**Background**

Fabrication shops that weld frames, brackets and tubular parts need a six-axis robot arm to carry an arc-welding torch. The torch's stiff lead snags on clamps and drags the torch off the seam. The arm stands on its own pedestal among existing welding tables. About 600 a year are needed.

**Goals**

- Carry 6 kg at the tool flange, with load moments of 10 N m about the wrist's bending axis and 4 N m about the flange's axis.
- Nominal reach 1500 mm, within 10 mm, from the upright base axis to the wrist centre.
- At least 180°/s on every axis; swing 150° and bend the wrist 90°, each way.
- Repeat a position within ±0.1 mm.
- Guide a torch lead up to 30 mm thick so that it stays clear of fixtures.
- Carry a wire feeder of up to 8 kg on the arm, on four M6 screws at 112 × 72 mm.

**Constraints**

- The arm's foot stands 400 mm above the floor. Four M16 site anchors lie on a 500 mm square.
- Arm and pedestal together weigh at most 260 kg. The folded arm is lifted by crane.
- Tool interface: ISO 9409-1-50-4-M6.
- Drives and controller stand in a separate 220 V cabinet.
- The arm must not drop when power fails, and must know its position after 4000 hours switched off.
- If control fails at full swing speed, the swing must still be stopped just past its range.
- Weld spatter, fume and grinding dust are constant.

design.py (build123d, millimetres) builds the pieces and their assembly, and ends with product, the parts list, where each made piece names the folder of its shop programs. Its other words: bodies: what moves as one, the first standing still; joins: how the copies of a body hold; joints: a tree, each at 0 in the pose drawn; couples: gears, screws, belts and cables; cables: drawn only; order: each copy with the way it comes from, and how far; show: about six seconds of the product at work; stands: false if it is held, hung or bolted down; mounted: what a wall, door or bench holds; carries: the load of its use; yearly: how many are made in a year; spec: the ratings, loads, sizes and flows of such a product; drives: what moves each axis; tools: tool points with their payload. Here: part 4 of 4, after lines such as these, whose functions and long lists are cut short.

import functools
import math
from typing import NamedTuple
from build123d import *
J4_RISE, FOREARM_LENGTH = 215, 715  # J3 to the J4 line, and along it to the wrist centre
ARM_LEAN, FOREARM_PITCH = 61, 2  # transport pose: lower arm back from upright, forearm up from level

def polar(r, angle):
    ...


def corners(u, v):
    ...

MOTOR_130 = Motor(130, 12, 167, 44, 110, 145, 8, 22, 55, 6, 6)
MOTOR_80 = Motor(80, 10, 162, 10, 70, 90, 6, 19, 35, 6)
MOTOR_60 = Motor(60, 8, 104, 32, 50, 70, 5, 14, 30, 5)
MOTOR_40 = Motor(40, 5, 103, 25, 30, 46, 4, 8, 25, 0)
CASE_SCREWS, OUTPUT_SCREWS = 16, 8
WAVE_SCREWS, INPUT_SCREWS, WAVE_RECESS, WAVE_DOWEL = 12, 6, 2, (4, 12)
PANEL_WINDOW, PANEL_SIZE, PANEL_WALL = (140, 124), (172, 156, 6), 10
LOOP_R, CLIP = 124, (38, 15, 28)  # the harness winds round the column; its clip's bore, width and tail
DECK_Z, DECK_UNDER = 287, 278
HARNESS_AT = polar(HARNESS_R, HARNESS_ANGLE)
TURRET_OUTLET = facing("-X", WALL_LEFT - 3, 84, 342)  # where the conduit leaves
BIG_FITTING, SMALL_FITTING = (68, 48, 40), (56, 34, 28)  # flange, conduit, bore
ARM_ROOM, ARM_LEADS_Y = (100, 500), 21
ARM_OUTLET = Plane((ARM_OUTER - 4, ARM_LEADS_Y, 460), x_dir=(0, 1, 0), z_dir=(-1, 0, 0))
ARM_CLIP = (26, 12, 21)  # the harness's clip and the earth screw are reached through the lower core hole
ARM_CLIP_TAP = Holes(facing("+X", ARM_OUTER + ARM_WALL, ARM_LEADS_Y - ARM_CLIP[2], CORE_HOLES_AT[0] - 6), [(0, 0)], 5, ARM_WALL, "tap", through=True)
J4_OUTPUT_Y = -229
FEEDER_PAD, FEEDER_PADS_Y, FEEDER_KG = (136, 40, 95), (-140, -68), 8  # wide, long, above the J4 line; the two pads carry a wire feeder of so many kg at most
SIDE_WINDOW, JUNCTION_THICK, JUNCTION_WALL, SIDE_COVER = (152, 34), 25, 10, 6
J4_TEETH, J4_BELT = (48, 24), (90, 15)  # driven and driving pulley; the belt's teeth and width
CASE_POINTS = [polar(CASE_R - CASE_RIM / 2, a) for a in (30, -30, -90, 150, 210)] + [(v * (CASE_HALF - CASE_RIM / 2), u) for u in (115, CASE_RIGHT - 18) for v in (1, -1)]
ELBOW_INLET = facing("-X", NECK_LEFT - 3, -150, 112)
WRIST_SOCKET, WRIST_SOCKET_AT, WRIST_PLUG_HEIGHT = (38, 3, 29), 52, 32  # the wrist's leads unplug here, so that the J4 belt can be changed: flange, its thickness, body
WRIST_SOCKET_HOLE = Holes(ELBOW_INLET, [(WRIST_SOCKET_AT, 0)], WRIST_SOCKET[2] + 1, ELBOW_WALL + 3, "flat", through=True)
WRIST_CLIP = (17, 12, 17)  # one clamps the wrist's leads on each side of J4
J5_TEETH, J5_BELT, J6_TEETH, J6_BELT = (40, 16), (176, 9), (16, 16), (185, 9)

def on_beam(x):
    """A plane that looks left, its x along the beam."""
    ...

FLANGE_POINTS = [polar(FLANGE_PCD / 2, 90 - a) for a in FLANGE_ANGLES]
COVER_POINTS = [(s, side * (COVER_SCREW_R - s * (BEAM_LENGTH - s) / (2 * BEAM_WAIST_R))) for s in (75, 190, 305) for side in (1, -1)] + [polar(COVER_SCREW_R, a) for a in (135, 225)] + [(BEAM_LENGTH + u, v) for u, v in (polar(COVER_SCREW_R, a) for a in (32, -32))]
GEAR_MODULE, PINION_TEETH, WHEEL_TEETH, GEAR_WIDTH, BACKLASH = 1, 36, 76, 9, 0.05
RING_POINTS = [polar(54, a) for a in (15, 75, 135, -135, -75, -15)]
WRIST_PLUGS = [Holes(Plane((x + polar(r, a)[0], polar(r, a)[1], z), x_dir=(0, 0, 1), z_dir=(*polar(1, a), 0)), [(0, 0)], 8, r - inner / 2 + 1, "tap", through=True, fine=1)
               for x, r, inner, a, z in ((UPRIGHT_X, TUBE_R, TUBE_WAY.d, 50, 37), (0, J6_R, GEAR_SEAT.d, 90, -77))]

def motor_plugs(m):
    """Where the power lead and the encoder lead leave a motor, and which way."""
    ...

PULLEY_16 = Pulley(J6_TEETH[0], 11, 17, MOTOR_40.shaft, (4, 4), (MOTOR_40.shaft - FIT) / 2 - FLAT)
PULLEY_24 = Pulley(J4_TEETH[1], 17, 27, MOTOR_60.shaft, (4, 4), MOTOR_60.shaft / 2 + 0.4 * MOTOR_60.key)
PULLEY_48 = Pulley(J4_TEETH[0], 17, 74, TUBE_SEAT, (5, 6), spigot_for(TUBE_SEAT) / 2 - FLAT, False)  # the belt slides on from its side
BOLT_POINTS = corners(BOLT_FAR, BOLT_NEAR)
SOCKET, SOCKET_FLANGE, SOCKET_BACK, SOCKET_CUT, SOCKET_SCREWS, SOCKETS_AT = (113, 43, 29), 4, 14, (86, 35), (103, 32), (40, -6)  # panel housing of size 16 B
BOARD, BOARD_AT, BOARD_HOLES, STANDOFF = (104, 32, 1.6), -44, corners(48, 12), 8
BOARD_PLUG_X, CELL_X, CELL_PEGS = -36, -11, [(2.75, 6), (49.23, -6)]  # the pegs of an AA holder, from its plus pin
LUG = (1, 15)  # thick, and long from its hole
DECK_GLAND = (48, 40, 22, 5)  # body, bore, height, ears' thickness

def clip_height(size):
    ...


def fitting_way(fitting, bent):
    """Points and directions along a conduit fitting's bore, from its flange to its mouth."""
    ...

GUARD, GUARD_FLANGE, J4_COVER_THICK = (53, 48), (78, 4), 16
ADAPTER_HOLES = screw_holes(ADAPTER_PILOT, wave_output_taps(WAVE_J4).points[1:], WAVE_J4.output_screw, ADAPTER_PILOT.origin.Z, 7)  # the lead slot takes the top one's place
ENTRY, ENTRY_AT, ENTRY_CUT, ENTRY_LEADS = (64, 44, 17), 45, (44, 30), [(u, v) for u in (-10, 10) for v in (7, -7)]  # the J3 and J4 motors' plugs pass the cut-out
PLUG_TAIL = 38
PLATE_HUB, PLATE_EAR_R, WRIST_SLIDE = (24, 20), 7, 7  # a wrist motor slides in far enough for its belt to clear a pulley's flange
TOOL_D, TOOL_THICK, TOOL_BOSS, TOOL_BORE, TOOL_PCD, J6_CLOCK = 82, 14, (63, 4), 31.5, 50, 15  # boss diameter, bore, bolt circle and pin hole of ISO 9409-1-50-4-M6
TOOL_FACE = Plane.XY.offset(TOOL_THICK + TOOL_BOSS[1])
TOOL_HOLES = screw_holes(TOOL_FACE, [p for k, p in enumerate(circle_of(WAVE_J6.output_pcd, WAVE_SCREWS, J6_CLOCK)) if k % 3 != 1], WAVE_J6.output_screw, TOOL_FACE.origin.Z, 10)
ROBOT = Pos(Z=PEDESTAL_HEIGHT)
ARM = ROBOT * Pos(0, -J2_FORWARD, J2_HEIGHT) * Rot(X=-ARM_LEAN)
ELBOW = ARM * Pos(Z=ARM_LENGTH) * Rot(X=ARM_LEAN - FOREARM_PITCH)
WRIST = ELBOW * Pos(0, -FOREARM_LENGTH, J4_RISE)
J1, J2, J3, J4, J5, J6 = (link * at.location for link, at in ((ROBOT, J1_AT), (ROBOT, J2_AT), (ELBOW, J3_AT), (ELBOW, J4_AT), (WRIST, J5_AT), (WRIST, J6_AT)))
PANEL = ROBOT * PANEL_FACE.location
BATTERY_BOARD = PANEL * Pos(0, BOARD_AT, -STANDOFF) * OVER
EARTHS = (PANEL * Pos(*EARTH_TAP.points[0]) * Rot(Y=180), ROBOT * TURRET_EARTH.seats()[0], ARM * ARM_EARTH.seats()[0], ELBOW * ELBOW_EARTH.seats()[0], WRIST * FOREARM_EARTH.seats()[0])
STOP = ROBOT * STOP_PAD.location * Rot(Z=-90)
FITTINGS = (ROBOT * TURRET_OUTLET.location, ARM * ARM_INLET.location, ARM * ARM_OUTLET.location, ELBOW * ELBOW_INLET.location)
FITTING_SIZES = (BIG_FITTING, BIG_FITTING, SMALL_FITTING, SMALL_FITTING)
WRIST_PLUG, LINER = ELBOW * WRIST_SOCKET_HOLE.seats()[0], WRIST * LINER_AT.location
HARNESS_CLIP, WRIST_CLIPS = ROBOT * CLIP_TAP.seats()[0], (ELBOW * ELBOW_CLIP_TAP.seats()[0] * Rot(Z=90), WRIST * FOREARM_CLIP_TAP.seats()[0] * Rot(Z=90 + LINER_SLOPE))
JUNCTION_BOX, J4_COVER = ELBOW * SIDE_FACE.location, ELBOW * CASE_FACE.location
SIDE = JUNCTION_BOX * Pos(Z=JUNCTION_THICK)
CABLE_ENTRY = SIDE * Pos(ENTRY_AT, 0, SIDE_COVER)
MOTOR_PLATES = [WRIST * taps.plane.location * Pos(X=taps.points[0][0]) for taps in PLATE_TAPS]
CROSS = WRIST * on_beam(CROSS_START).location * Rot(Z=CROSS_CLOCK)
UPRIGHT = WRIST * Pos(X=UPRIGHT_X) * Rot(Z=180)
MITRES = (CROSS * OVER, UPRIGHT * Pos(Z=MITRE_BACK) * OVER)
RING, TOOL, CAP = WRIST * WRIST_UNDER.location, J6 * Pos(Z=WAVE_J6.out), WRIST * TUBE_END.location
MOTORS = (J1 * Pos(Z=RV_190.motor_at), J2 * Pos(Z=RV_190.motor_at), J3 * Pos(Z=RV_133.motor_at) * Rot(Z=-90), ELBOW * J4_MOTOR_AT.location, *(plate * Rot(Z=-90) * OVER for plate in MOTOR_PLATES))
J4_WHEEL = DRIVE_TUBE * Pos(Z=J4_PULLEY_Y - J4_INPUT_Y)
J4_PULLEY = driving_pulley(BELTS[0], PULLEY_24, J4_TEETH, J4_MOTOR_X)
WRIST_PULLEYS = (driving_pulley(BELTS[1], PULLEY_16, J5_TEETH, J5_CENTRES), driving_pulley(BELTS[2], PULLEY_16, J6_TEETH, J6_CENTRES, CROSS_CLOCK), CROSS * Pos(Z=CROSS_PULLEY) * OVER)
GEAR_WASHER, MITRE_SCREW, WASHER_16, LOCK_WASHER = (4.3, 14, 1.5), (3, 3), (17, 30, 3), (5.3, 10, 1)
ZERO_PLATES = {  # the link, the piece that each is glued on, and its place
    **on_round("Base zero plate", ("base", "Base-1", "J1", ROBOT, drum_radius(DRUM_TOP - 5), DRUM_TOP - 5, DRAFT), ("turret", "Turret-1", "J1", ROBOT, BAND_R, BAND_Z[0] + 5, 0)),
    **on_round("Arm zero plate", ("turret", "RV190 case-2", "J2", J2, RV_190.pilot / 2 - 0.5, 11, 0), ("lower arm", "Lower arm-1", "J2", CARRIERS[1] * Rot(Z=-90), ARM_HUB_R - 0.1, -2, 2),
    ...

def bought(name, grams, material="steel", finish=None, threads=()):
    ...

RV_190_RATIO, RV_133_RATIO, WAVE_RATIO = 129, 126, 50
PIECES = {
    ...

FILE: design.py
    "Cable entry": bought("split cable entry frame for 4 leads with plugs, slit grommets, strain relief", 45, "PA6", "black plastic"), "Deck gland": bought("split flanged cable gland for a 44 hole, with a rubber insert for 13 leads, strain relief", 45, "PA6", "black plastic"),

    "Earth lug": bought("crimp ring lug M5 for 2.5 to 6 mm2, tinned", 1.5, "copper"), "Earth lock washer": bought("serrated lock washer DIN 6798 A 5.3", 0.3),
    "Harness clip": bought("P-clip 38 mm, cable clamp, band 15 wide, rubber-lined steel, M6", 25), "Arm clip": bought("P-clip 26 mm, cable clamp, band 12 wide, rubber-lined steel, M5", 13),
    "Wrist clip": bought("P-clip 17 mm, cable clamp, band 12 wide, rubber-lined steel, M5", 9),
    **{name: bought(f"flanged conduit fitting, divisible, {kind}", grams, "PA6", "black plastic") for name, kind, grams in (("Turret fitting", "48, straight", 50), ("Lower arm fitting", "48, 90 degrees", 70), ("Upper arm fitting", "34, 90 degrees", 45), ("Elbow fitting", "34, straight", 30))},
}


# ---------------------------------------------------------------- links and joints
def copies(name, last, first=1):
    return [f"{name}-{k}" for k in range(first, last + 1)]


def one(*names):
    return [f"{name}-1" for name in names]


def nth(name, k, count=1):
    """The k-th set of so many copies."""
    return copies(name, k * count, (k - 1) * count + 1)


def point(place, *at):
    return [round(v, 3) for v in (place * Pos(*(at or (0, 0, 0)))).position]


def heading(place, *way):
    return [round(v, 6) for v in ((place * Pos(*(way or (0, 0, 1)))).position - place.position).normalized()]


def reach(place, *move):
    return [round(v, 3) for v in (place * Pos(*move)).position - place.position]


class CycloidStage(NamedTuple):
    """The copies of one of the three main joints."""
    axis: int
    reducer: str
    motor: str
    k: int

    def of(self, unit, part, count=1):
        return nth(f"{unit} {part}", self.k, count)

    def with_case(self):
        return [*self.of(self.reducer, "case"), *self.of(self.reducer, "case seal"), *self.of(self.reducer, "case screw", CASE_SCREWS), *self.of(self.motor, "case"), *self.of(self.motor, "seal"), *self.of(self.motor, "screw", 4), *nth("Grease plug", self.axis)]

    def with_carrier(self):
        return [*self.of(self.reducer, "carrier"), *self.of(self.reducer, "carrier screw", OUTPUT_SCREWS), *nth("Carrier seal", self.axis), *nth("Carrier dowel", self.axis), *nth("Drain plug", self.axis)]

    def rotor(self):
        return [*self.of(self.motor, "shaft"), *self.of(self.reducer, "input gear"), *self.of(self.reducer, "gear screw")]


def earth(k):
    return [f"Earth {part}-{k}" for part in ("lock washer", "lug", "screw")]


STAGES = (CycloidStage(1, "RV190", "Motor 130", 1), CycloidStage(2, "RV190", "Motor 130", 2), CycloidStage(3, "RV133", "Motor 80", 1))
BODIES = {
    "base": one("Base"),
    "turret": [*one("Turret", "Deck gland", "Stop block", "Turret fitting"), *copies("Deck gland screw", 2), *earth(2), *copies("Stop block screw", 3), *nth("Fitting screw", 1, 4), *STAGES[0].with_case(), *STAGES[1].with_case()],
    "lower arm": [*one("Lower arm", "Lower arm fitting", "Upper arm fitting", "Arm clip", "Arm clip screw"), *copies("Fitting screw", 12, 5), *earth(3), *STAGES[1].with_carrier(), *STAGES[2].with_carrier()],
    "elbow": [*one("Elbow", "Elbow fitting", "Junction box", "Side cover", "Cable entry", "Wrist socket", "Wrist plug", "Wrist clip", "Wrist clip screw", "Guard bush", "J4 reducer housing", "Motor 60 case", "Nut plate", "J4 belt", "J4 cover", "Tube bearing outer"), *STAGES[2].with_case(), *nth("Fitting screw", 4, 4), *earth(4),
              *copies("Side cover screw", 6), *copies("Cable entry screw", 4), *copies("Wrist socket screw", 4), *copies("J4 reducer screw", WAVE_SCREWS), *copies("Motor 60 screw", 4), *copies("J4 cover screw", len(CASE_POINTS))],
    "forearm": [*one("Forearm", "Forearm cover", "Forearm dowel", "J4 reducer output", "J4 adapter", "Guard tube", "Guard pin", "Lead liner", "Output dowel", "J5 reducer housing", "J5 belt", "J6 belt"), "Wrist clip-2", "Wrist clip screw-2", *copies("Adapter screw", len(ADAPTER_HOLES.points)), *earth(5),
                *copies("Forearm screw", len(FLANGE_POINTS)), *copies("Forearm cover screw", len(COVER_POINTS)), *copies("J5 reducer screw", WAVE_SCREWS), *copies("Motor plate", 2), *copies("Motor plate screw", 4), *copies("Motor 40 case", 2), *copies("Motor 40 screw", 4)],
    "wrist": [*one("Wrist body", "J5 reducer output", "Shaft bearing outer", "Pinion bearing outer", "Bearing cap", "J6 sleeve", "J6 ring", "J6 case seal", "J6 reducer housing"), "Output dowel-2", "Shaft bearing outer-3", *one("J6 ring dowel", "J6 ring diamond pin"), *copies("Wrist grease plug", 2),
              *copies("Wrist screw", 6), *copies("Cap screw", 2), *copies("J6 ring screw", len(RING_POINTS)), *copies("J6 reducer screw", WAVE_SCREWS)],
    "flange": [*one("Tool flange", "Tool flange seal", "Sleeve seal", "J6 reducer output"), "Output dowel-3", *copies("Tool flange screw", len(TOOL_HOLES.points))],
    **{f"J{stage.axis} rotor": stage.rotor() for stage in STAGES},
    "J4 rotor": one("Motor 60 shaft", "Pulley 24", "Pulley 24 set screw"),
    "J4 input": [*one("J4 reducer input", "Drive tube", "Pulley 48", "Pulley 48 set screw", "Tube bearing inner"), *copies("Drive tube screw", INPUT_SCREWS)],
    "J5 rotor": one("Motor 40 shaft", "Pulley 16", "Pulley 16 set screw"),
    "J5 input": [*one("J5 reducer input", "J5 pulley", "Shim"), "Shaft bearing outer-2", *copies("J5 pulley screw", INPUT_SCREWS)],
    "J6 rotor": ["Motor 40 shaft-2", "Pulley 16-2", "Pulley 16 set screw-2"],
    "cross shaft": [*one("Cross shaft", "Mitre gear", "Mitre set screw"), *copies("Shaft bearing inner", 2), "Pulley 16-3", "Pulley 16 set screw-3"],
    "upright shaft": [*one("Upright shaft", "Spacer tube", "Pinion bearing inner", "Pinion spacer", "Pinion key", "J6 pinion", "Pinion washer", "Pinion screw"), "Shaft bearing inner-3", "Mitre gear-2", "Mitre set screw-2"],
    "J6 input": [*one("J6 reducer input", "J6 wheel"), *copies("J6 wheel screw", INPUT_SCREWS)],
}
MARKS = {f"{name}-{k}": plate for name, plates in ZERO_PLATES.items() for k, plate in enumerate(plates, 1)}
BODIES = {body: names + [mark for mark, (link, _, _) in MARKS.items() if link == body] for body, names in BODIES.items()}


def hinge(name, on, place, moves=None, travel=None):
    return {"name": name, "type": "hinge", "on": on, "moves": moves or name, "at": point(place), "axis": heading(place), **({"range": travel} if travel else {})}


J3_POSE = ARM_LEAN - FOREARM_PITCH
JOINTS = [
    hinge("J1", "base", J1, "turret", [-165, 165]), hinge("J2", "turret", J2, "lower arm", [ARM_LEAN - 70, ARM_LEAN + 110]), hinge("J3", "lower arm", J3, "elbow", [-120 - J3_POSE, 65 - J3_POSE]),
    hinge("J4", "elbow", J4, "forearm", [-150, 150]), hinge("J5", "forearm", J5, "wrist", [-195, 20]), hinge("J6", "wrist", J6, "flange", [-320, 320]),
    hinge("J1 rotor", "turret", J1), hinge("J2 rotor", "turret", J2), hinge("J3 rotor", "elbow", J3), hinge("J4 input", "elbow", J4), hinge("J4 rotor", "elbow", MOTORS[3]),
    hinge("J5 input", "forearm", J5), hinge("J5 rotor", "forearm", MOTORS[4]), hinge("J6 input", "wrist", J6), hinge("upright shaft", "wrist", UPRIGHT), hinge("cross shaft", "wrist", J5), hinge("J6 rotor", "forearm", MOTORS[5]),
]
COUPLES = [
    *({"follows": f"J{stage.axis} rotor", "drive": f"J{stage.axis}", "ratio": ratio, "between": [*stage.of(stage.reducer, "input gear"), *stage.of(stage.reducer, "carrier")], "unit": True} for stage, ratio in zip(STAGES, (-RV_190_RATIO, RV_190_RATIO, -RV_133_RATIO))),
    *({"follows": f"{joint} input", "drive": joint, "ratio": -WAVE_RATIO, "between": one(f"{joint} reducer input", f"{joint} reducer output"), "unit": True} for joint in ("J4", "J5", "J6")),
    {"follows": "J4 rotor", "drive": "J4 input", "ratio": J4_TEETH[0] / J4_TEETH[1], "between": one("Pulley 24", "Pulley 48"), "belt": "J4 belt-1"},
    {"follows": "J5 rotor", "drive": "J5 input", "ratio": J5_TEETH[0] / J5_TEETH[1], "between": one("Pulley 16", "J5 pulley"), "belt": "J5 belt-1"},
    {"follows": "upright shaft", "drive": "J6 input", "ratio": WHEEL_TEETH / PINION_TEETH, "between": one("J6 pinion", "J6 wheel")},
    {"follows": "cross shaft", "drive": "upright shaft", "ratio": 1, "between": copies("Mitre gear", 2)},
    {"follows": "J6 rotor", "drive": "cross shaft", "between": copies("Pulley 16", 3, 2), "belt": "J6 belt-1"},
]
DRIVES = [  # motor torque times ratio and efficiency, or the reducer's rating where that is lower; the sealed J5 and J6 units first take 0.6 N m of drag at their inputs
    {"joint": joint, "by": [f"Motor {frame} case-{k}", f"Motor {frame} shaft-{k}"], "rated": rated, "peak": peak, "speed": speed, "brake": True, **({"with": "J5"} if joint == "J6" else {})}
    for joint, frame, k, rated, peak, speed in (("J1", 130, 1, 600, 1500, 202), ("J2", 130, 2, 600, 1500, 198), ("J3", 80, 1, 230, 610, 198), ("J4", 60, 1, 88, 265, 296), ("J5", 40, 1, 24, 66, 198), ("J6", 40, 2, 14, 47, 247))
]
JOINS = [
    ["Floor plate-1", "Column-1", "weld"], ["Column-1", "Top plate-1", "weld"],
    *([a, b, "press"] for a, b in (
        ("Carrier dowel-1", "Base-1"), ("Carrier dowel-2", "Lower arm-1"), ("Carrier dowel-3", "Lower arm-1"), ("Forearm dowel-1", "J4 adapter-1"), ("Guard pin-1", "J4 adapter-1"), ("Guard bush-1", "J4 cover-1"),
        ("Stop pin-1", "Base-1"), ("Stop buffer-1", "Stop pin-1"), ("J6 ring dowel-1", "Wrist body-1"), ("J6 ring diamond pin-1", "Wrist body-1"), ("Sleeve seal-1", "Tool flange-1"),
        ("Output dowel-1", "J4 adapter-1"), ("Output dowel-2", "Wrist body-1"), ("Output dowel-3", "Tool flange-1"), ("J6 sleeve-1", "Wrist body-1"),
        ("Tube bearing inner-1", "Drive tube-1"), ("Shaft bearing outer-1", "Wrist body-1"), ("Shaft bearing outer-2", "J5 pulley-1"), ("Shaft bearing outer-3", "Wrist body-1"),
        ("Shaft bearing inner-1", "Cross shaft-1"), ("Shaft bearing inner-2", "Cross shaft-1"), ("Shaft bearing inner-3", "Upright shaft-1"), ("Pinion bearing outer-1", "Wrist body-1"))),
    ["Lead liner-1", "J4 adapter-1", "glue"], *([mark, on, "glue"] for mark, (_, on, _) in MARKS.items()),
]


# ---------------------------------------------------------------- order of assembly
def put(place, travel, *names, way=(0, 0, 1)):
    """Copies that come along a place's z axis, or along another of its ways: from ahead if the travel is positive."""
    return {"put": list(names), "from": heading(place, *(math.copysign(1, travel) * v for v in way)), "travel": abs(travel)}


def group(name, first, *steps):
    return {"group": name, "steps": [{"put": first}, *steps]}


def bearing(name, k=1):
    return [f"{name} bearing outer-{k}", f"{name} bearing inner-{k}"]


def reducer(joint):
    return one(*(f"{joint} reducer {part}" for part in ("housing", "output", "input")))


def fit_marks(*pieces):
    """The zero plates that go on these pieces."""
    return [put(at, 10, mark) for mark, (_, on, at) in MARKS.items() if on in pieces]


def fit_reducer(stage, place):
    name = f"J{stage.axis} reducer"
    return [group(name, [*stage.of(stage.reducer, "case"), *stage.of(stage.reducer, "carrier")], put(place, 40, *stage.of(stage.reducer, "case seal")), put(place, -10, *nth("Carrier seal", stage.axis)), *fit_marks(*stage.of(stage.reducer, "case"))),
            put(place, -140, f"@{name}"), put(place, -70, *stage.of(stage.reducer, "case screw", CASE_SCREWS))]


def fit_motor(stage, place):
    name = f"J{stage.axis} motor"
    return [group(name, [*stage.of(stage.motor, "case"), *stage.of(stage.motor, "shaft")], put(place, -70, *stage.of(stage.motor, "seal")), put(place, -60, *stage.of(stage.reducer, "input gear")), put(place, -50, *stage.of(stage.reducer, "gear screw"))),
            put(place, 40, *nth("Grease plug", stage.axis)), put(place, 320, f"@{name}"), put(place, 230, *stage.of(stage.motor, "screw", 4))]


def screw_carrier(stage, place, travel):
    return put(place, -travel, *stage.of(stage.reducer, "carrier screw", OUTPUT_SCREWS), *nth("Drain plug", stage.axis))


def fit_pulley(place, pulley, k, travel):
    return [put(place, travel, f"Pulley {pulley.teeth}-{k}"), put(place, 15, f"Pulley {pulley.teeth} set screw-{k}", way=(1, 0, 0))]


def fit_earth(k, travel):
    return [put(EARTHS[k - 1], travel, name) for name in earth(k)]


def fit_belt(joint):
    return {"put": one(f"{joint} belt"), "in_place": "wound"}  # an endless belt, slipped over the pulleys while the motor is slid in to the ends of its slots


def fit_wrist_motor(k):
    plate, name = MOTOR_PLATES[k - 1], f"J{4 + k} motor"
    return [group(name, [f"Motor 40 case-{k}", f"Motor 40 shaft-{k}"], put(plate, 35, f"Motor plate-{k}"), put(plate, -130, *nth("Motor 40 screw", k, 2)), *fit_pulley(WRIST_PULLEYS[k - 1], PULLEY_16, k, 30)),
            {"put": [f"@{name}"], "path": [reach(plate, 2 - WRIST_SLIDE, 0, 0), reach(plate, 0, 0, 170)]}, put(plate, 60, *nth("Motor plate screw", k, 2))]


ORDER = [  # the harness has no steps of its own: it is laid in as its clips, glands and fittings go on
    {"put": one("Floor plate")}, put(ROBOT, 30, "Column-1"), put(ROBOT, 30, "Top plate-1"),
    group("turret", one("Turret"), put(J1, 170, "Deck gland-1"), put(J1, 170, *copies("Deck gland screw", 2)), *fit_earth(2, 170), *fit_reducer(STAGES[0], J1), *fit_motor(STAGES[0], J1)),
    group("connector plate", one("Connector plate"), put(PANEL, 30, *one("Power socket", "Encoder socket")), put(PANEL, 50, *copies("Socket screw", 8)), *fit_earth(1, 20),
          put(PANEL, -20, *copies("Standoff", 4)), put(PANEL, -20, "Battery board-1"), put(PANEL, -20, *copies("Board screw", 4))),
    group("lower robot", one("Base"), put(J1, 80, "Carrier dowel-1"), put(J1, 120, "@turret"), screw_carrier(STAGES[0], J1, 230)),
    put(ROBOT, 30, "@lower robot"), put(ROBOT, 70, *copies("Foot bolt", 4)), *({"put": [f"{name}-{k}"], "path": [[0, 0, -40], [u, 0, 0]]} for name in ("Foot washer", "Foot nut") for k, (u, v) in enumerate(BOLT_POINTS, 1)),
    {"put": one("Harness clip"), "path": [[12, 4, 0], [0, 130, 0]]}, put(HARNESS_CLIP, 140, "Clip screw-1"),
    put(PANEL, 50, "@connector plate"), put(PANEL, 30, *copies("Connector plate screw", 6)), put(ROBOT, 90, "Stop pin-1"), put(ROBOT, 80, "Stop buffer-1"), put(STOP, 50, "Stop block-1"), put(STOP, 30, *copies("Stop block screw", 3)),
    *fit_reducer(STAGES[1], J2), *fit_motor(STAGES[1], J2), put(FITTINGS[0], 30, "Turret fitting-1"), put(FITTINGS[0], 50, *nth("Fitting screw", 1, 4)),
    group("lower arm", one("Lower arm"), put(J2, 30, *copies("Carrier dowel", 3, 2)), put(J2, -30, *one("Lower arm fitting", "Upper arm fitting")), put(J2, -80, *copies("Fitting screw", 12, 5)),
          {"put": one("Arm clip"), "path": [[3, 0, 0], reach(ARM, 0, -15, 6), [60, 0, 0]]}, put(J2, 80, "Arm clip screw-1"), *fit_earth(3, 80)),
    put(J2, -40, "@lower arm"), screw_carrier(STAGES[1], J2, 80),
    group("J4 reducer", reducer("J4"), put(J4, -20, "Drive tube-1"), put(J4, -190, *copies("Drive tube screw", INPUT_SCREWS)), *fit_pulley(J4_WHEEL, PULLEY_48, 1, 60), put(J4, -20, *bearing("Tube"))),
    group("J4 cover", one("J4 cover"), put(J4_COVER, 20, "Guard bush-1")),
    group("J4 motor", one("Motor 60 case", "Motor 60 shaft"), *fit_pulley(J4_PULLEY, PULLEY_24, 1, 30)),
    group("elbow", one("Elbow"), *fit_earth(4, 30), *fit_reducer(STAGES[2], J3), *fit_motor(STAGES[2], J3), put(J4, 280, "@J4 reducer"), put(J4, 60, *copies("J4 reducer screw", WAVE_SCREWS)),
          {"put": ["@J4 motor"], "path": [reach(J4, 0, 0, 42), [150, 0, 0]]}, put(J4, -50, "Nut plate-1"), put(J4, 160, *copies("Motor 60 screw", 4)), fit_belt("J4"),
          put(J4, -30, "@J4 cover"), put(J4, -30, *copies("J4 cover screw", len(CASE_POINTS))),
          put(FITTINGS[3], 30, *one("Elbow fitting", "Wrist socket")), put(FITTINGS[3], 50, *nth("Fitting screw", 4, 4), *copies("Wrist socket screw", 4)),
          put(WRIST_PLUG, 30, *one("Wrist plug", "Wrist clip")), put(WRIST_PLUG, 30, "Wrist clip screw-1")),
    put(J3, 40, "@elbow"), screw_carrier(STAGES[2], J3, 100),
    group("J4 adapter", one("J4 adapter"), put(J4, -20, *one("Output dowel", "Guard pin")), put(J4, 20, "Forearm dowel-1")),
    put(J4, 280, "Guard tube-1"), put(J4, 40, "@J4 adapter"), put(J4, 40, *copies("Adapter screw", len(ADAPTER_HOLES.points))), put(J4, 30, "Lead liner-1"), put(J4, 30, "Forearm-1"),
    {"put": one("Forearm screw"), "path": [reach(J4, 0, 0, 36), [40, 0, 0]]}, put(J4, 600, *copies("Forearm screw", len(FLANGE_POINTS), 2)),
    put(J5, 70, *reducer("J5")), put(J5, 40, *copies("J5 reducer screw", WAVE_SCREWS)),
    group("upright shaft", one("Upright shaft"), put(UPRIGHT, -150, *bearing("Shaft", 3)), put(UPRIGHT, -110, "Mitre gear-2"), put(MITRES[1], 15, "Mitre set screw-2", way=(1, 0, 0))),
    group("cross shaft", one("Cross shaft"), put(CROSS, -20, *bearing("Shaft", 1)), put(CROSS, -20, "Mitre gear-1"), put(MITRES[0], 15, "Mitre set screw-1", way=(1, 0, 0)), put(CROSS, 40, *bearing("Shaft", 2))),
    group("J6 reducer", reducer("J6"), put(J6, -20, "J6 wheel-1"), put(J6, -20, *copies("J6 wheel screw", INPUT_SCREWS)), put(J6, -50, "J6 case seal-1")),
    group("tool flange", one("Tool flange"), put(J6, -20, *one("Sleeve seal", "Tool flange seal"), "Output dowel-3")),
    group("wrist", one("Wrist body"), put(UPRIGHT, 160, "@upright shaft"), put(CAP, 20, "Bearing cap-1"), put(CAP, 20, *copies("Cap screw", 2)), put(J6, 110, "Spacer tube-1"), put(J6, 45, *bearing("Pinion")), put(J6, 45, "Pinion spacer-1"),
          put(UPRIGHT, -8, "Pinion key-1", way=(-1, 0, 0)), put(J6, 45, "J6 pinion-1"), put(J6, 30, "Pinion washer-1"), put(J6, 30, "Pinion screw-1"), put(J6, 50, "J6 sleeve-1"),
          put(J6, 20, *one("J6 ring dowel", "J6 ring diamond pin")), put(J6, 60, "J6 ring-1"), put(J6, 30, *copies("J6 ring screw", len(RING_POINTS))), put(J6, 80, "@J6 reducer"), put(J6, 40, *copies("J6 reducer screw", WAVE_SCREWS)),
          put(J6, 20, "@tool flange"), put(J6, 30, *copies("Tool flange screw", len(TOOL_HOLES.points))), put(J5, -30, "@cross shaft", "Output dowel-2"),
          *(put(WRIST * plug.plane.location, 20, f"Wrist grease plug-{k}") for k, plug in enumerate(WRIST_PLUGS, 1))),
    put(J5, 110, "@wrist"), put(J5, 60, *copies("Wrist screw", 6)), put(J5, -50, "Shim-1"), put(J5, -50, "J5 pulley-1"), put(J5, -40, *copies("J5 pulley screw", INPUT_SCREWS)),
    {"put": ["Wrist clip-2"], "path": [reach(WRIST, -4, -6, 26), [-200, 0, 0]]}, put(J5, -200, "Wrist clip screw-2"), *fit_earth(5, 60), *fit_wrist_motor(1), fit_belt("J5"), *fit_wrist_motor(2), *fit_pulley(WRIST_PULLEYS[2], PULLEY_16, 3, -30), fit_belt("J6"),
    put(J5, -30, "Forearm cover-1"), put(J5, -30, *copies("Forearm cover screw", len(COVER_POINTS))),
    put(SIDE, 15, "Junction box-1"), put(SIDE, 15, "Side cover-1"), put(SIDE, 50, *copies("Side cover screw", 6)), put(SIDE, 15, "Cable entry-1"), put(SIDE, 25, *copies("Cable entry screw", 4)),
    *fit_marks(*one("Base", "Turret", "Lower arm", "Elbow", "Forearm", "Wrist body", "J6 reducer housing", "Tool flange")),  # once the robot is calibrated
]


# ---------------------------------------------------------------- harness
def run(body, link, *stations):
    """Points of a cable's way, each with its direction, from a link's coordinates."""
    return [(body, Vector(point(link, *at)), Vector(heading(link, *way))) for at, way in stations]


def backward(way):
    return [(body, at, -ahead) for body, at, ahead in way[::-1]]


def round_post(angle, z, turn, climb=0):
    return (*polar(LOOP_R, angle), z), (*polar(turn, angle + 90), climb)


def in_bundle(way, u, v):
    """The way of a lead that lies off the bundle's middle, without twist."""
    side, stations = Vector(0, 0, 1), []
    for body, at, ahead in way:
        side = (side - ahead * side.dot(ahead)).normalized()
        stations.append((body, at + side * u + ahead.cross(side) * v, ahead))
    return stations


def cable(d, way, finish="black rubber"):
    return {"d": d, "finish": finish, "through": [[body, [round(v, 2) for v in at], [round(v, 3) for v in ahead]] for body, at, ahead in way]}


X, Y, Z = Vector(1, 0, 0), Vector(0, 1, 0), Vector(0, 0, 1)
FITTING_WAYS = [run(body, place, *fitting_way(size, bent)) for body, place, size, bent in zip(("turret", "lower arm", "lower arm", "elbow"), FITTINGS, FITTING_SIZES, (False, True, True, False))]
IN_CLIP = (-CLIP[2], 0, clip_height(CLIP))
J1_LOOP = [*run("base", HARNESS_CLIP, (IN_CLIP, -Y)), *run("base", ROBOT, round_post(156, 82, 1, -0.3), round_post(196, 67, 1), round_post(238, 67, 1), round_post(264, 89, 1, 1), round_post(274, 140, 0, 1)),
           *run("turret", ROBOT, round_post(264, 192, -1, 1), *(round_post(a, 214, -1) for a in (238, 192, 146, 102)), ((*HARNESS_AT, DECK_UNDER - 4), Z), ((*HARNESS_AT, DECK_Z + DECK_GLAND[2]), Z))]
SHOULDER_LOOP = [FITTING_WAYS[0][-1], *run("turret", ROBOT, ((-210, 76, 320), (-0.85, -0.35, -0.45)), ((-238, -10, 274), (0, -1, -0.05))), *run("lower arm", ROBOT, ((-234, -122, 340), (0, -0.65, 1)), ((-238, -146, 445), (-0.1, 0.35, 1))), backward(FITTING_WAYS[1])[0]]
ELBOW_LOOP = [FITTING_WAYS[2][-1], *run("lower arm", ARM, ((-238, 135, 520), (0.2, 0.1, 1)), ((-226, 95, 640), (0, -0.7, 0.7))), *run("elbow", ROBOT, ((-215, 335, 900), (0.1, -1, 0.25)), ((-185, 222, 898), (0.6, -0.8, -0.1))), backward(FITTING_WAYS[3])[0]]
IN_ARM_X, IN_ARM_CLIP = -176, ARM_CLIP_TAP.plane.origin + (clip_height(ARM_CLIP), ARM_CLIP[2], 0)
INTO_THE_ARM = [*run("turret", ROBOT, ((-25, 98, TURRET_OUTLET.origin.Z - 2), (-1, -0.4, 0.1)), (TURRET_OUTLET.origin + X * 18, -X)), *SHOULDER_LOOP, *backward(FITTING_WAYS[1])[1:], *run("lower arm", ARM, (IN_ARM_CLIP - Z * 20, Z), (IN_ARM_CLIP, Z))]
UP_THE_ARM = [*INTO_THE_ARM, *run("lower arm", ARM, ((IN_ARM_X, ARM_LEADS_Y, ARM_OUTLET.origin.Z - 30), Z), (ARM_OUTLET.origin + X * 3, -X)), *FITTING_WAYS[2][:-1], *ELBOW_LOOP, *run("elbow", ELBOW, (ELBOW_INLET.origin + X * 12, X))]
SOCKET_BACK_AT = (0, 0, -WRIST_SOCKET_HOLE.depth)
TO_THE_SOCKET = [*UP_THE_ARM, *run("elbow", WRIST_PLUG, ((-WRIST_SOCKET_AT / 2, 0, -42), X), (SOCKET_BACK_AT, Z))]
BEAM, IN_BORE = WRIST * on_beam(0).location, (GUARD[1] - WRIST_CLIP[0]) / 2 - 0.3
IN_WRIST_CLIP = (-WRIST_CLIP[2], 0, clip_height(WRIST_CLIP))
THROUGH_J4 = [  # in a sleeve against spatter and chafing, at the top of the bore, which leaves room for a torch lead of 30
    *run("elbow", WRIST_PLUG, ((PLUG_TAIL, 0, WRIST_PLUG_HEIGHT), X)), *run("elbow", WRIST_CLIPS[0], (IN_WRIST_CLIP, -Y)), *run("elbow", ELBOW, ((-97, 14, 112), Y), ((-48, 92, 171), (0.8, 0, 1)), ((0, 22, J4_RISE + IN_BORE), -Y)),
    *run("forearm", WRIST, ((0, 560, IN_BORE), -Y), ((0, FOREARM_LENGTH + J4_OUTPUT_Y, IN_BORE), -Y)), *run("forearm", LINER, ((0, 0, -40), Z), ((0, 0, 0), Z)), *run("forearm", WRIST_CLIPS[1], (IN_WRIST_CLIP, Y))]


def at_plug(k, motor, lead):
    at, way = motor_plugs(motor)[lead]
    return run(("turret", "turret", "elbow", "elbow", "forearm", "forearm")[k], MOTORS[k], (at, -Vector(way)))


def through_entry(k):
    return run("elbow", CABLE_ENTRY * Pos(*ENTRY_LEADS[k]), ((0, 0, -SIDE_COVER - 12), Z), ((0, 0, ENTRY[2]), Z))


def at_lug(k, *stations):
    """An earth lead's way into a lug, in the lug's coordinates."""
    return run(("base", "turret", "lower arm", "elbow", "forearm")[k], EARTHS[k], *stations, ((0, LUG[1], LOCK_WASHER[2] + 3), -Y))


def between_lugs(k, slot, first, last, leaving, arriving):
    """The earth lead from one link to the next, which lies in the bundle from one of its stations to another."""
    return [*backward(at_lug(k, *leaving)), *in_bundle(J1_LOOP + UP_THE_ARM, *slot)[first:last], *at_lug(k + 1, *arriving)]


ON_DECK, IN_ARM = (len(J1_LOOP + way) for way in ([], INTO_THE_ARM))
WRIST_SLOTS, WRIST_EARTH_SLOT = [(2.1, 3), (2.1, -3), (-3.9, 3), (-3.9, -3)], (6.1, 0)
EARTH_LEADS = [
    [*run("base", PANEL, ((38, SOCKETS_AT[0] + 8, PANEL_SIZE[2] - SOCKET_BACK), -Z), ((56, 30, -28), -Y)), *at_lug(0, ((0, LUG[1] + 22, 10), (0, -1, -0.5)))],
    between_lugs(0, (15.2, 0), 0, ON_DECK, [((22, 50, 34), (-0.6, -0.3, -1))], [((0, 56, 44), (0, -1, -0.3))]),
    between_lugs(1, (7.6, 7.6), ON_DECK, IN_ARM, [((-12, 62, 42), (0.5, -1, -0.6))], [((27, 32, 24), Y), ((13.5, 49, 13.5), (-1, 0, -0.8)), ((0, 32, 4), -Y)]),
    between_lugs(2, (7.6, 7.6), IN_ARM, None, [], [((-24, 34, -30), (0, 0.3, 1)), ((-14, 42, 6), (1, 0, 0.4))]),
    [*backward(at_lug(3, ((-26, 40, -30), (0, 0.2, 1)), ((-15, 46, 8), (1, 0, 0.4)))), *run("elbow", WRIST_PLUG, (SOCKET_BACK_AT, Z))],
    [*in_bundle(THROUGH_J4, *WRIST_EARTH_SLOT), *run("forearm", BEAM, ((399, 6, 23), (-0.3, -1, 0.5)), ((376, -23, 52), (-1, 0, 0.9)), ((336, -14, 90), (-0.6, 0.7, 0.4))), *at_lug(4, ((0, 42, -11), Z), ((0, 27, 4), -Y))],
]
LEADS = [  # diameter, place in the bundle, the common way, and the lead's own end: power and encoder lead of each motor in turn
    (10, (9.5, 9.5), [], [*run("turret", ROBOT, ((105, 112, 375), (1, -0.2, 0.8)), ((120, 92, 425), (-1, -0.2, 0.3))), *at_plug(0, MOTOR_130, 0)]),
    (6, (-9.5, 9.5), [], [*run("turret", ROBOT, ((100, 108, 395), (0.5, -0.1, 1)), ((98, 72, 466), (-0.4, -0.8, 0.6))), *at_plug(0, MOTOR_130, 1)]),
    (10, (9.5, -9.5), [], [*run("turret", ROBOT, ((100, 95, 372), (1, -0.6, 0.4)), ((160, 0, 415), (0.1, -1, 0.1)), ((112, -66, 408), (-0.7, -0.6, 0.4))), *at_plug(1, MOTOR_130, 0)]),
    (6, (-9.5, -9.5), [], [*run("turret", ROBOT, ((105, 105, 355), (1, -0.4, 0.3)), ((172, 15, 375), (0.2, -1, 0.2)), ((162, -80, 405), (-0.3, -1, 0.1))), *at_plug(1, MOTOR_130, 1)]),
    (7, (9.3, 0), UP_THE_ARM, [*through_entry(3), *run("elbow", ELBOW, ((159, -76, 90), (-0.2, 0.3, -1)), ((93, -62, 22), (-1, 0.3, -0.9))), *at_plug(2, MOTOR_80, 0)]),
    (6, (-9.3, 0), UP_THE_ARM, [*through_entry(1), *run("elbow", ELBOW, ((160, -100, 90), -Z), ((118, -60, 38), (-0.6, 0.5, -1))), *at_plug(2, MOTOR_80, 1)]),
    (7, (0, 9.3), UP_THE_ARM, [*through_entry(2), *run("elbow", ELBOW, ((175, -83, 128), X), ((202, -110, 140), (0, -1, 0.4)), ((152, -134, 152), (-1, -0.1, 0))), *at_plug(3, MOTOR_60, 0)]),
    (6, (0, -9.3), UP_THE_ARM, [*through_entry(0), *run("elbow", ELBOW, ((165, -104, 126), (1, -0.2, -0.3)), ((190, -135, 128), (0, -1, 0.4)), ((160, -163, 152), (-1, -0.2, 0.2))), *at_plug(3, MOTOR_60, 1)]),
    *((6, slot, TO_THE_SOCKET, []) for slot in corners(3.2, 3.2)),
]
WRIST_LEADS = [  # from the forearm's clip on
    [*run("forearm", BEAM, ((400, -12, 0), (-0.9, -1, 0.1))), *at_plug(4, MOTOR_40, 0)],
    [*run("forearm", BEAM, ((391, -18, -16), (-1, -0.3, -0.1))), *at_plug(4, MOTOR_40, 1)],
    [*run("forearm", BEAM, ((405, -13, -4), (0.1, -1, 0.4)), ((419, -28, 12), (0.9, 0, 1))), *at_plug(5, MOTOR_40, 0)],
    [*run("forearm", BEAM, ((409, 1, -13), (0.1, -1, 0))), *at_plug(5, MOTOR_40, 1)],
]
# Supply, all from the controller's cabinet, whose stop buttons take the drives' torque off and drop the brakes:
#   220 V three-phase from drives 1 to 6, by the power socket and each motor's power lead: J1 and J2 10 A (30 peak) on 40 A poles and 2.5 mm2, J3 4.2 A (13) and J4 2.8 A (8.4) on 16 A poles and 0.75 mm2,
#     J5 and J6 1.6 A (4.8) on 10 A poles, the wrist plug's 7.5 A poles and 0.5 mm2.
#   24 V, 3 A in all, from the drives' brake outputs, by six 10 A poles with a common return on a 16 A pole, and two more cores of each power lead.
#   5 V, 0.2 A each, from the drives' encoder inputs, by the encoder socket and each motor's screened encoder lead, which also carries its thermal protector's pair.
#   3.6 V, 0.3 mA in all, from the battery board, by its lead to the encoder socket and two more cores of each encoder lead.
#     Each encoder lead has eight cores, and each core its own pole in the encoder socket and, for J5 and J6, in the wrist socket.
#   Earth from the power socket to its screw on the connector plate, on by a lead of 4 mm2 to the turret, lower arm, elbow and, by the wrist plug's leading pole, forearm in turn, and by a core of each power lead to the motors.
CABLES = [
    *(cable(d, [*run("base", PANEL, ((12 * (k // 2) - 30, SOCKETS_AT[k % 2], PANEL_SIZE[2] - SOCKET_BACK), -Z)), *in_bundle(J1_LOOP + common, *slot), *end]) for k, (d, slot, common, end) in enumerate(LEADS)),
    *(cable(6, [*in_bundle(THROUGH_J4, *slot), *end]) for slot, end in zip(WRIST_SLOTS, WRIST_LEADS)),
    cable(BIG_FITTING[1], SHOULDER_LOOP, "black plastic"), cable(SMALL_FITTING[1], ELBOW_LOOP, "black plastic"), cable(WRIST_CLIP[0], THROUGH_J4, "black plastic"),
    cable(4, [*run("base", BATTERY_BOARD, ((BOARD_PLUG_X, 0, BOARD[2]), Z)), *run("base", PANEL, ((BOARD_PLUG_X, -26, -32), Y), ((BOARD_PLUG_X, SOCKETS_AT[1] - 8, PANEL_SIZE[2] - SOCKET_BACK), Z))], "grey rubber"),
    *(cable(4, way, "green rubber") for way in EARTH_LEADS),
]

PAYLOAD = 6
product = {
    "name": "Six-axis welding robot", "yearly": 600, "pieces": PIECES, "bodies": BODIES, "joins": JOINS, "joints": JOINTS, "couples": COUPLES, "drives": DRIVES, "order": ORDER, "cables": CABLES,
    "tools": [{"on": "Tool flange-1", "at": point(TOOL * TOOL_FACE.location), "payload_kg": PAYLOAD}], "carries": [{"on": one("Tool flange"), "newtons": 10 * PAYLOAD}, {"on": one("Elbow"), "newtons": 10 * FEEDER_KG}],
    "stands": False, "mounted": ["Floor plate-1"],  # by four M16 floor anchors, which come with the site
    "show": [
        {"move": {"J2": 60, "J3": -55, "J5": -30}, "seconds": 1.3},
        {"move": {"J1": -40, "J2": 100, "J3": -75, "J4": 35, "J5": -50, "J6": -160}, "seconds": 1.1},
        {"move": {"J1": 40, "J2": 100, "J3": -75, "J4": -35, "J5": -50, "J6": 170}, "seconds": 2.2, "steady": True},
        {"move": {"J1": 0, "J2": 0, "J3": 0, "J4": 0, "J5": 0, "J6": 0}, "seconds": 1.6},
    ],
    "spec": {"grams": 158500 + 73000, "volts": 220, "mates": [["Tool flange-1", f"PCD {TOOL_PCD}"]]},
}
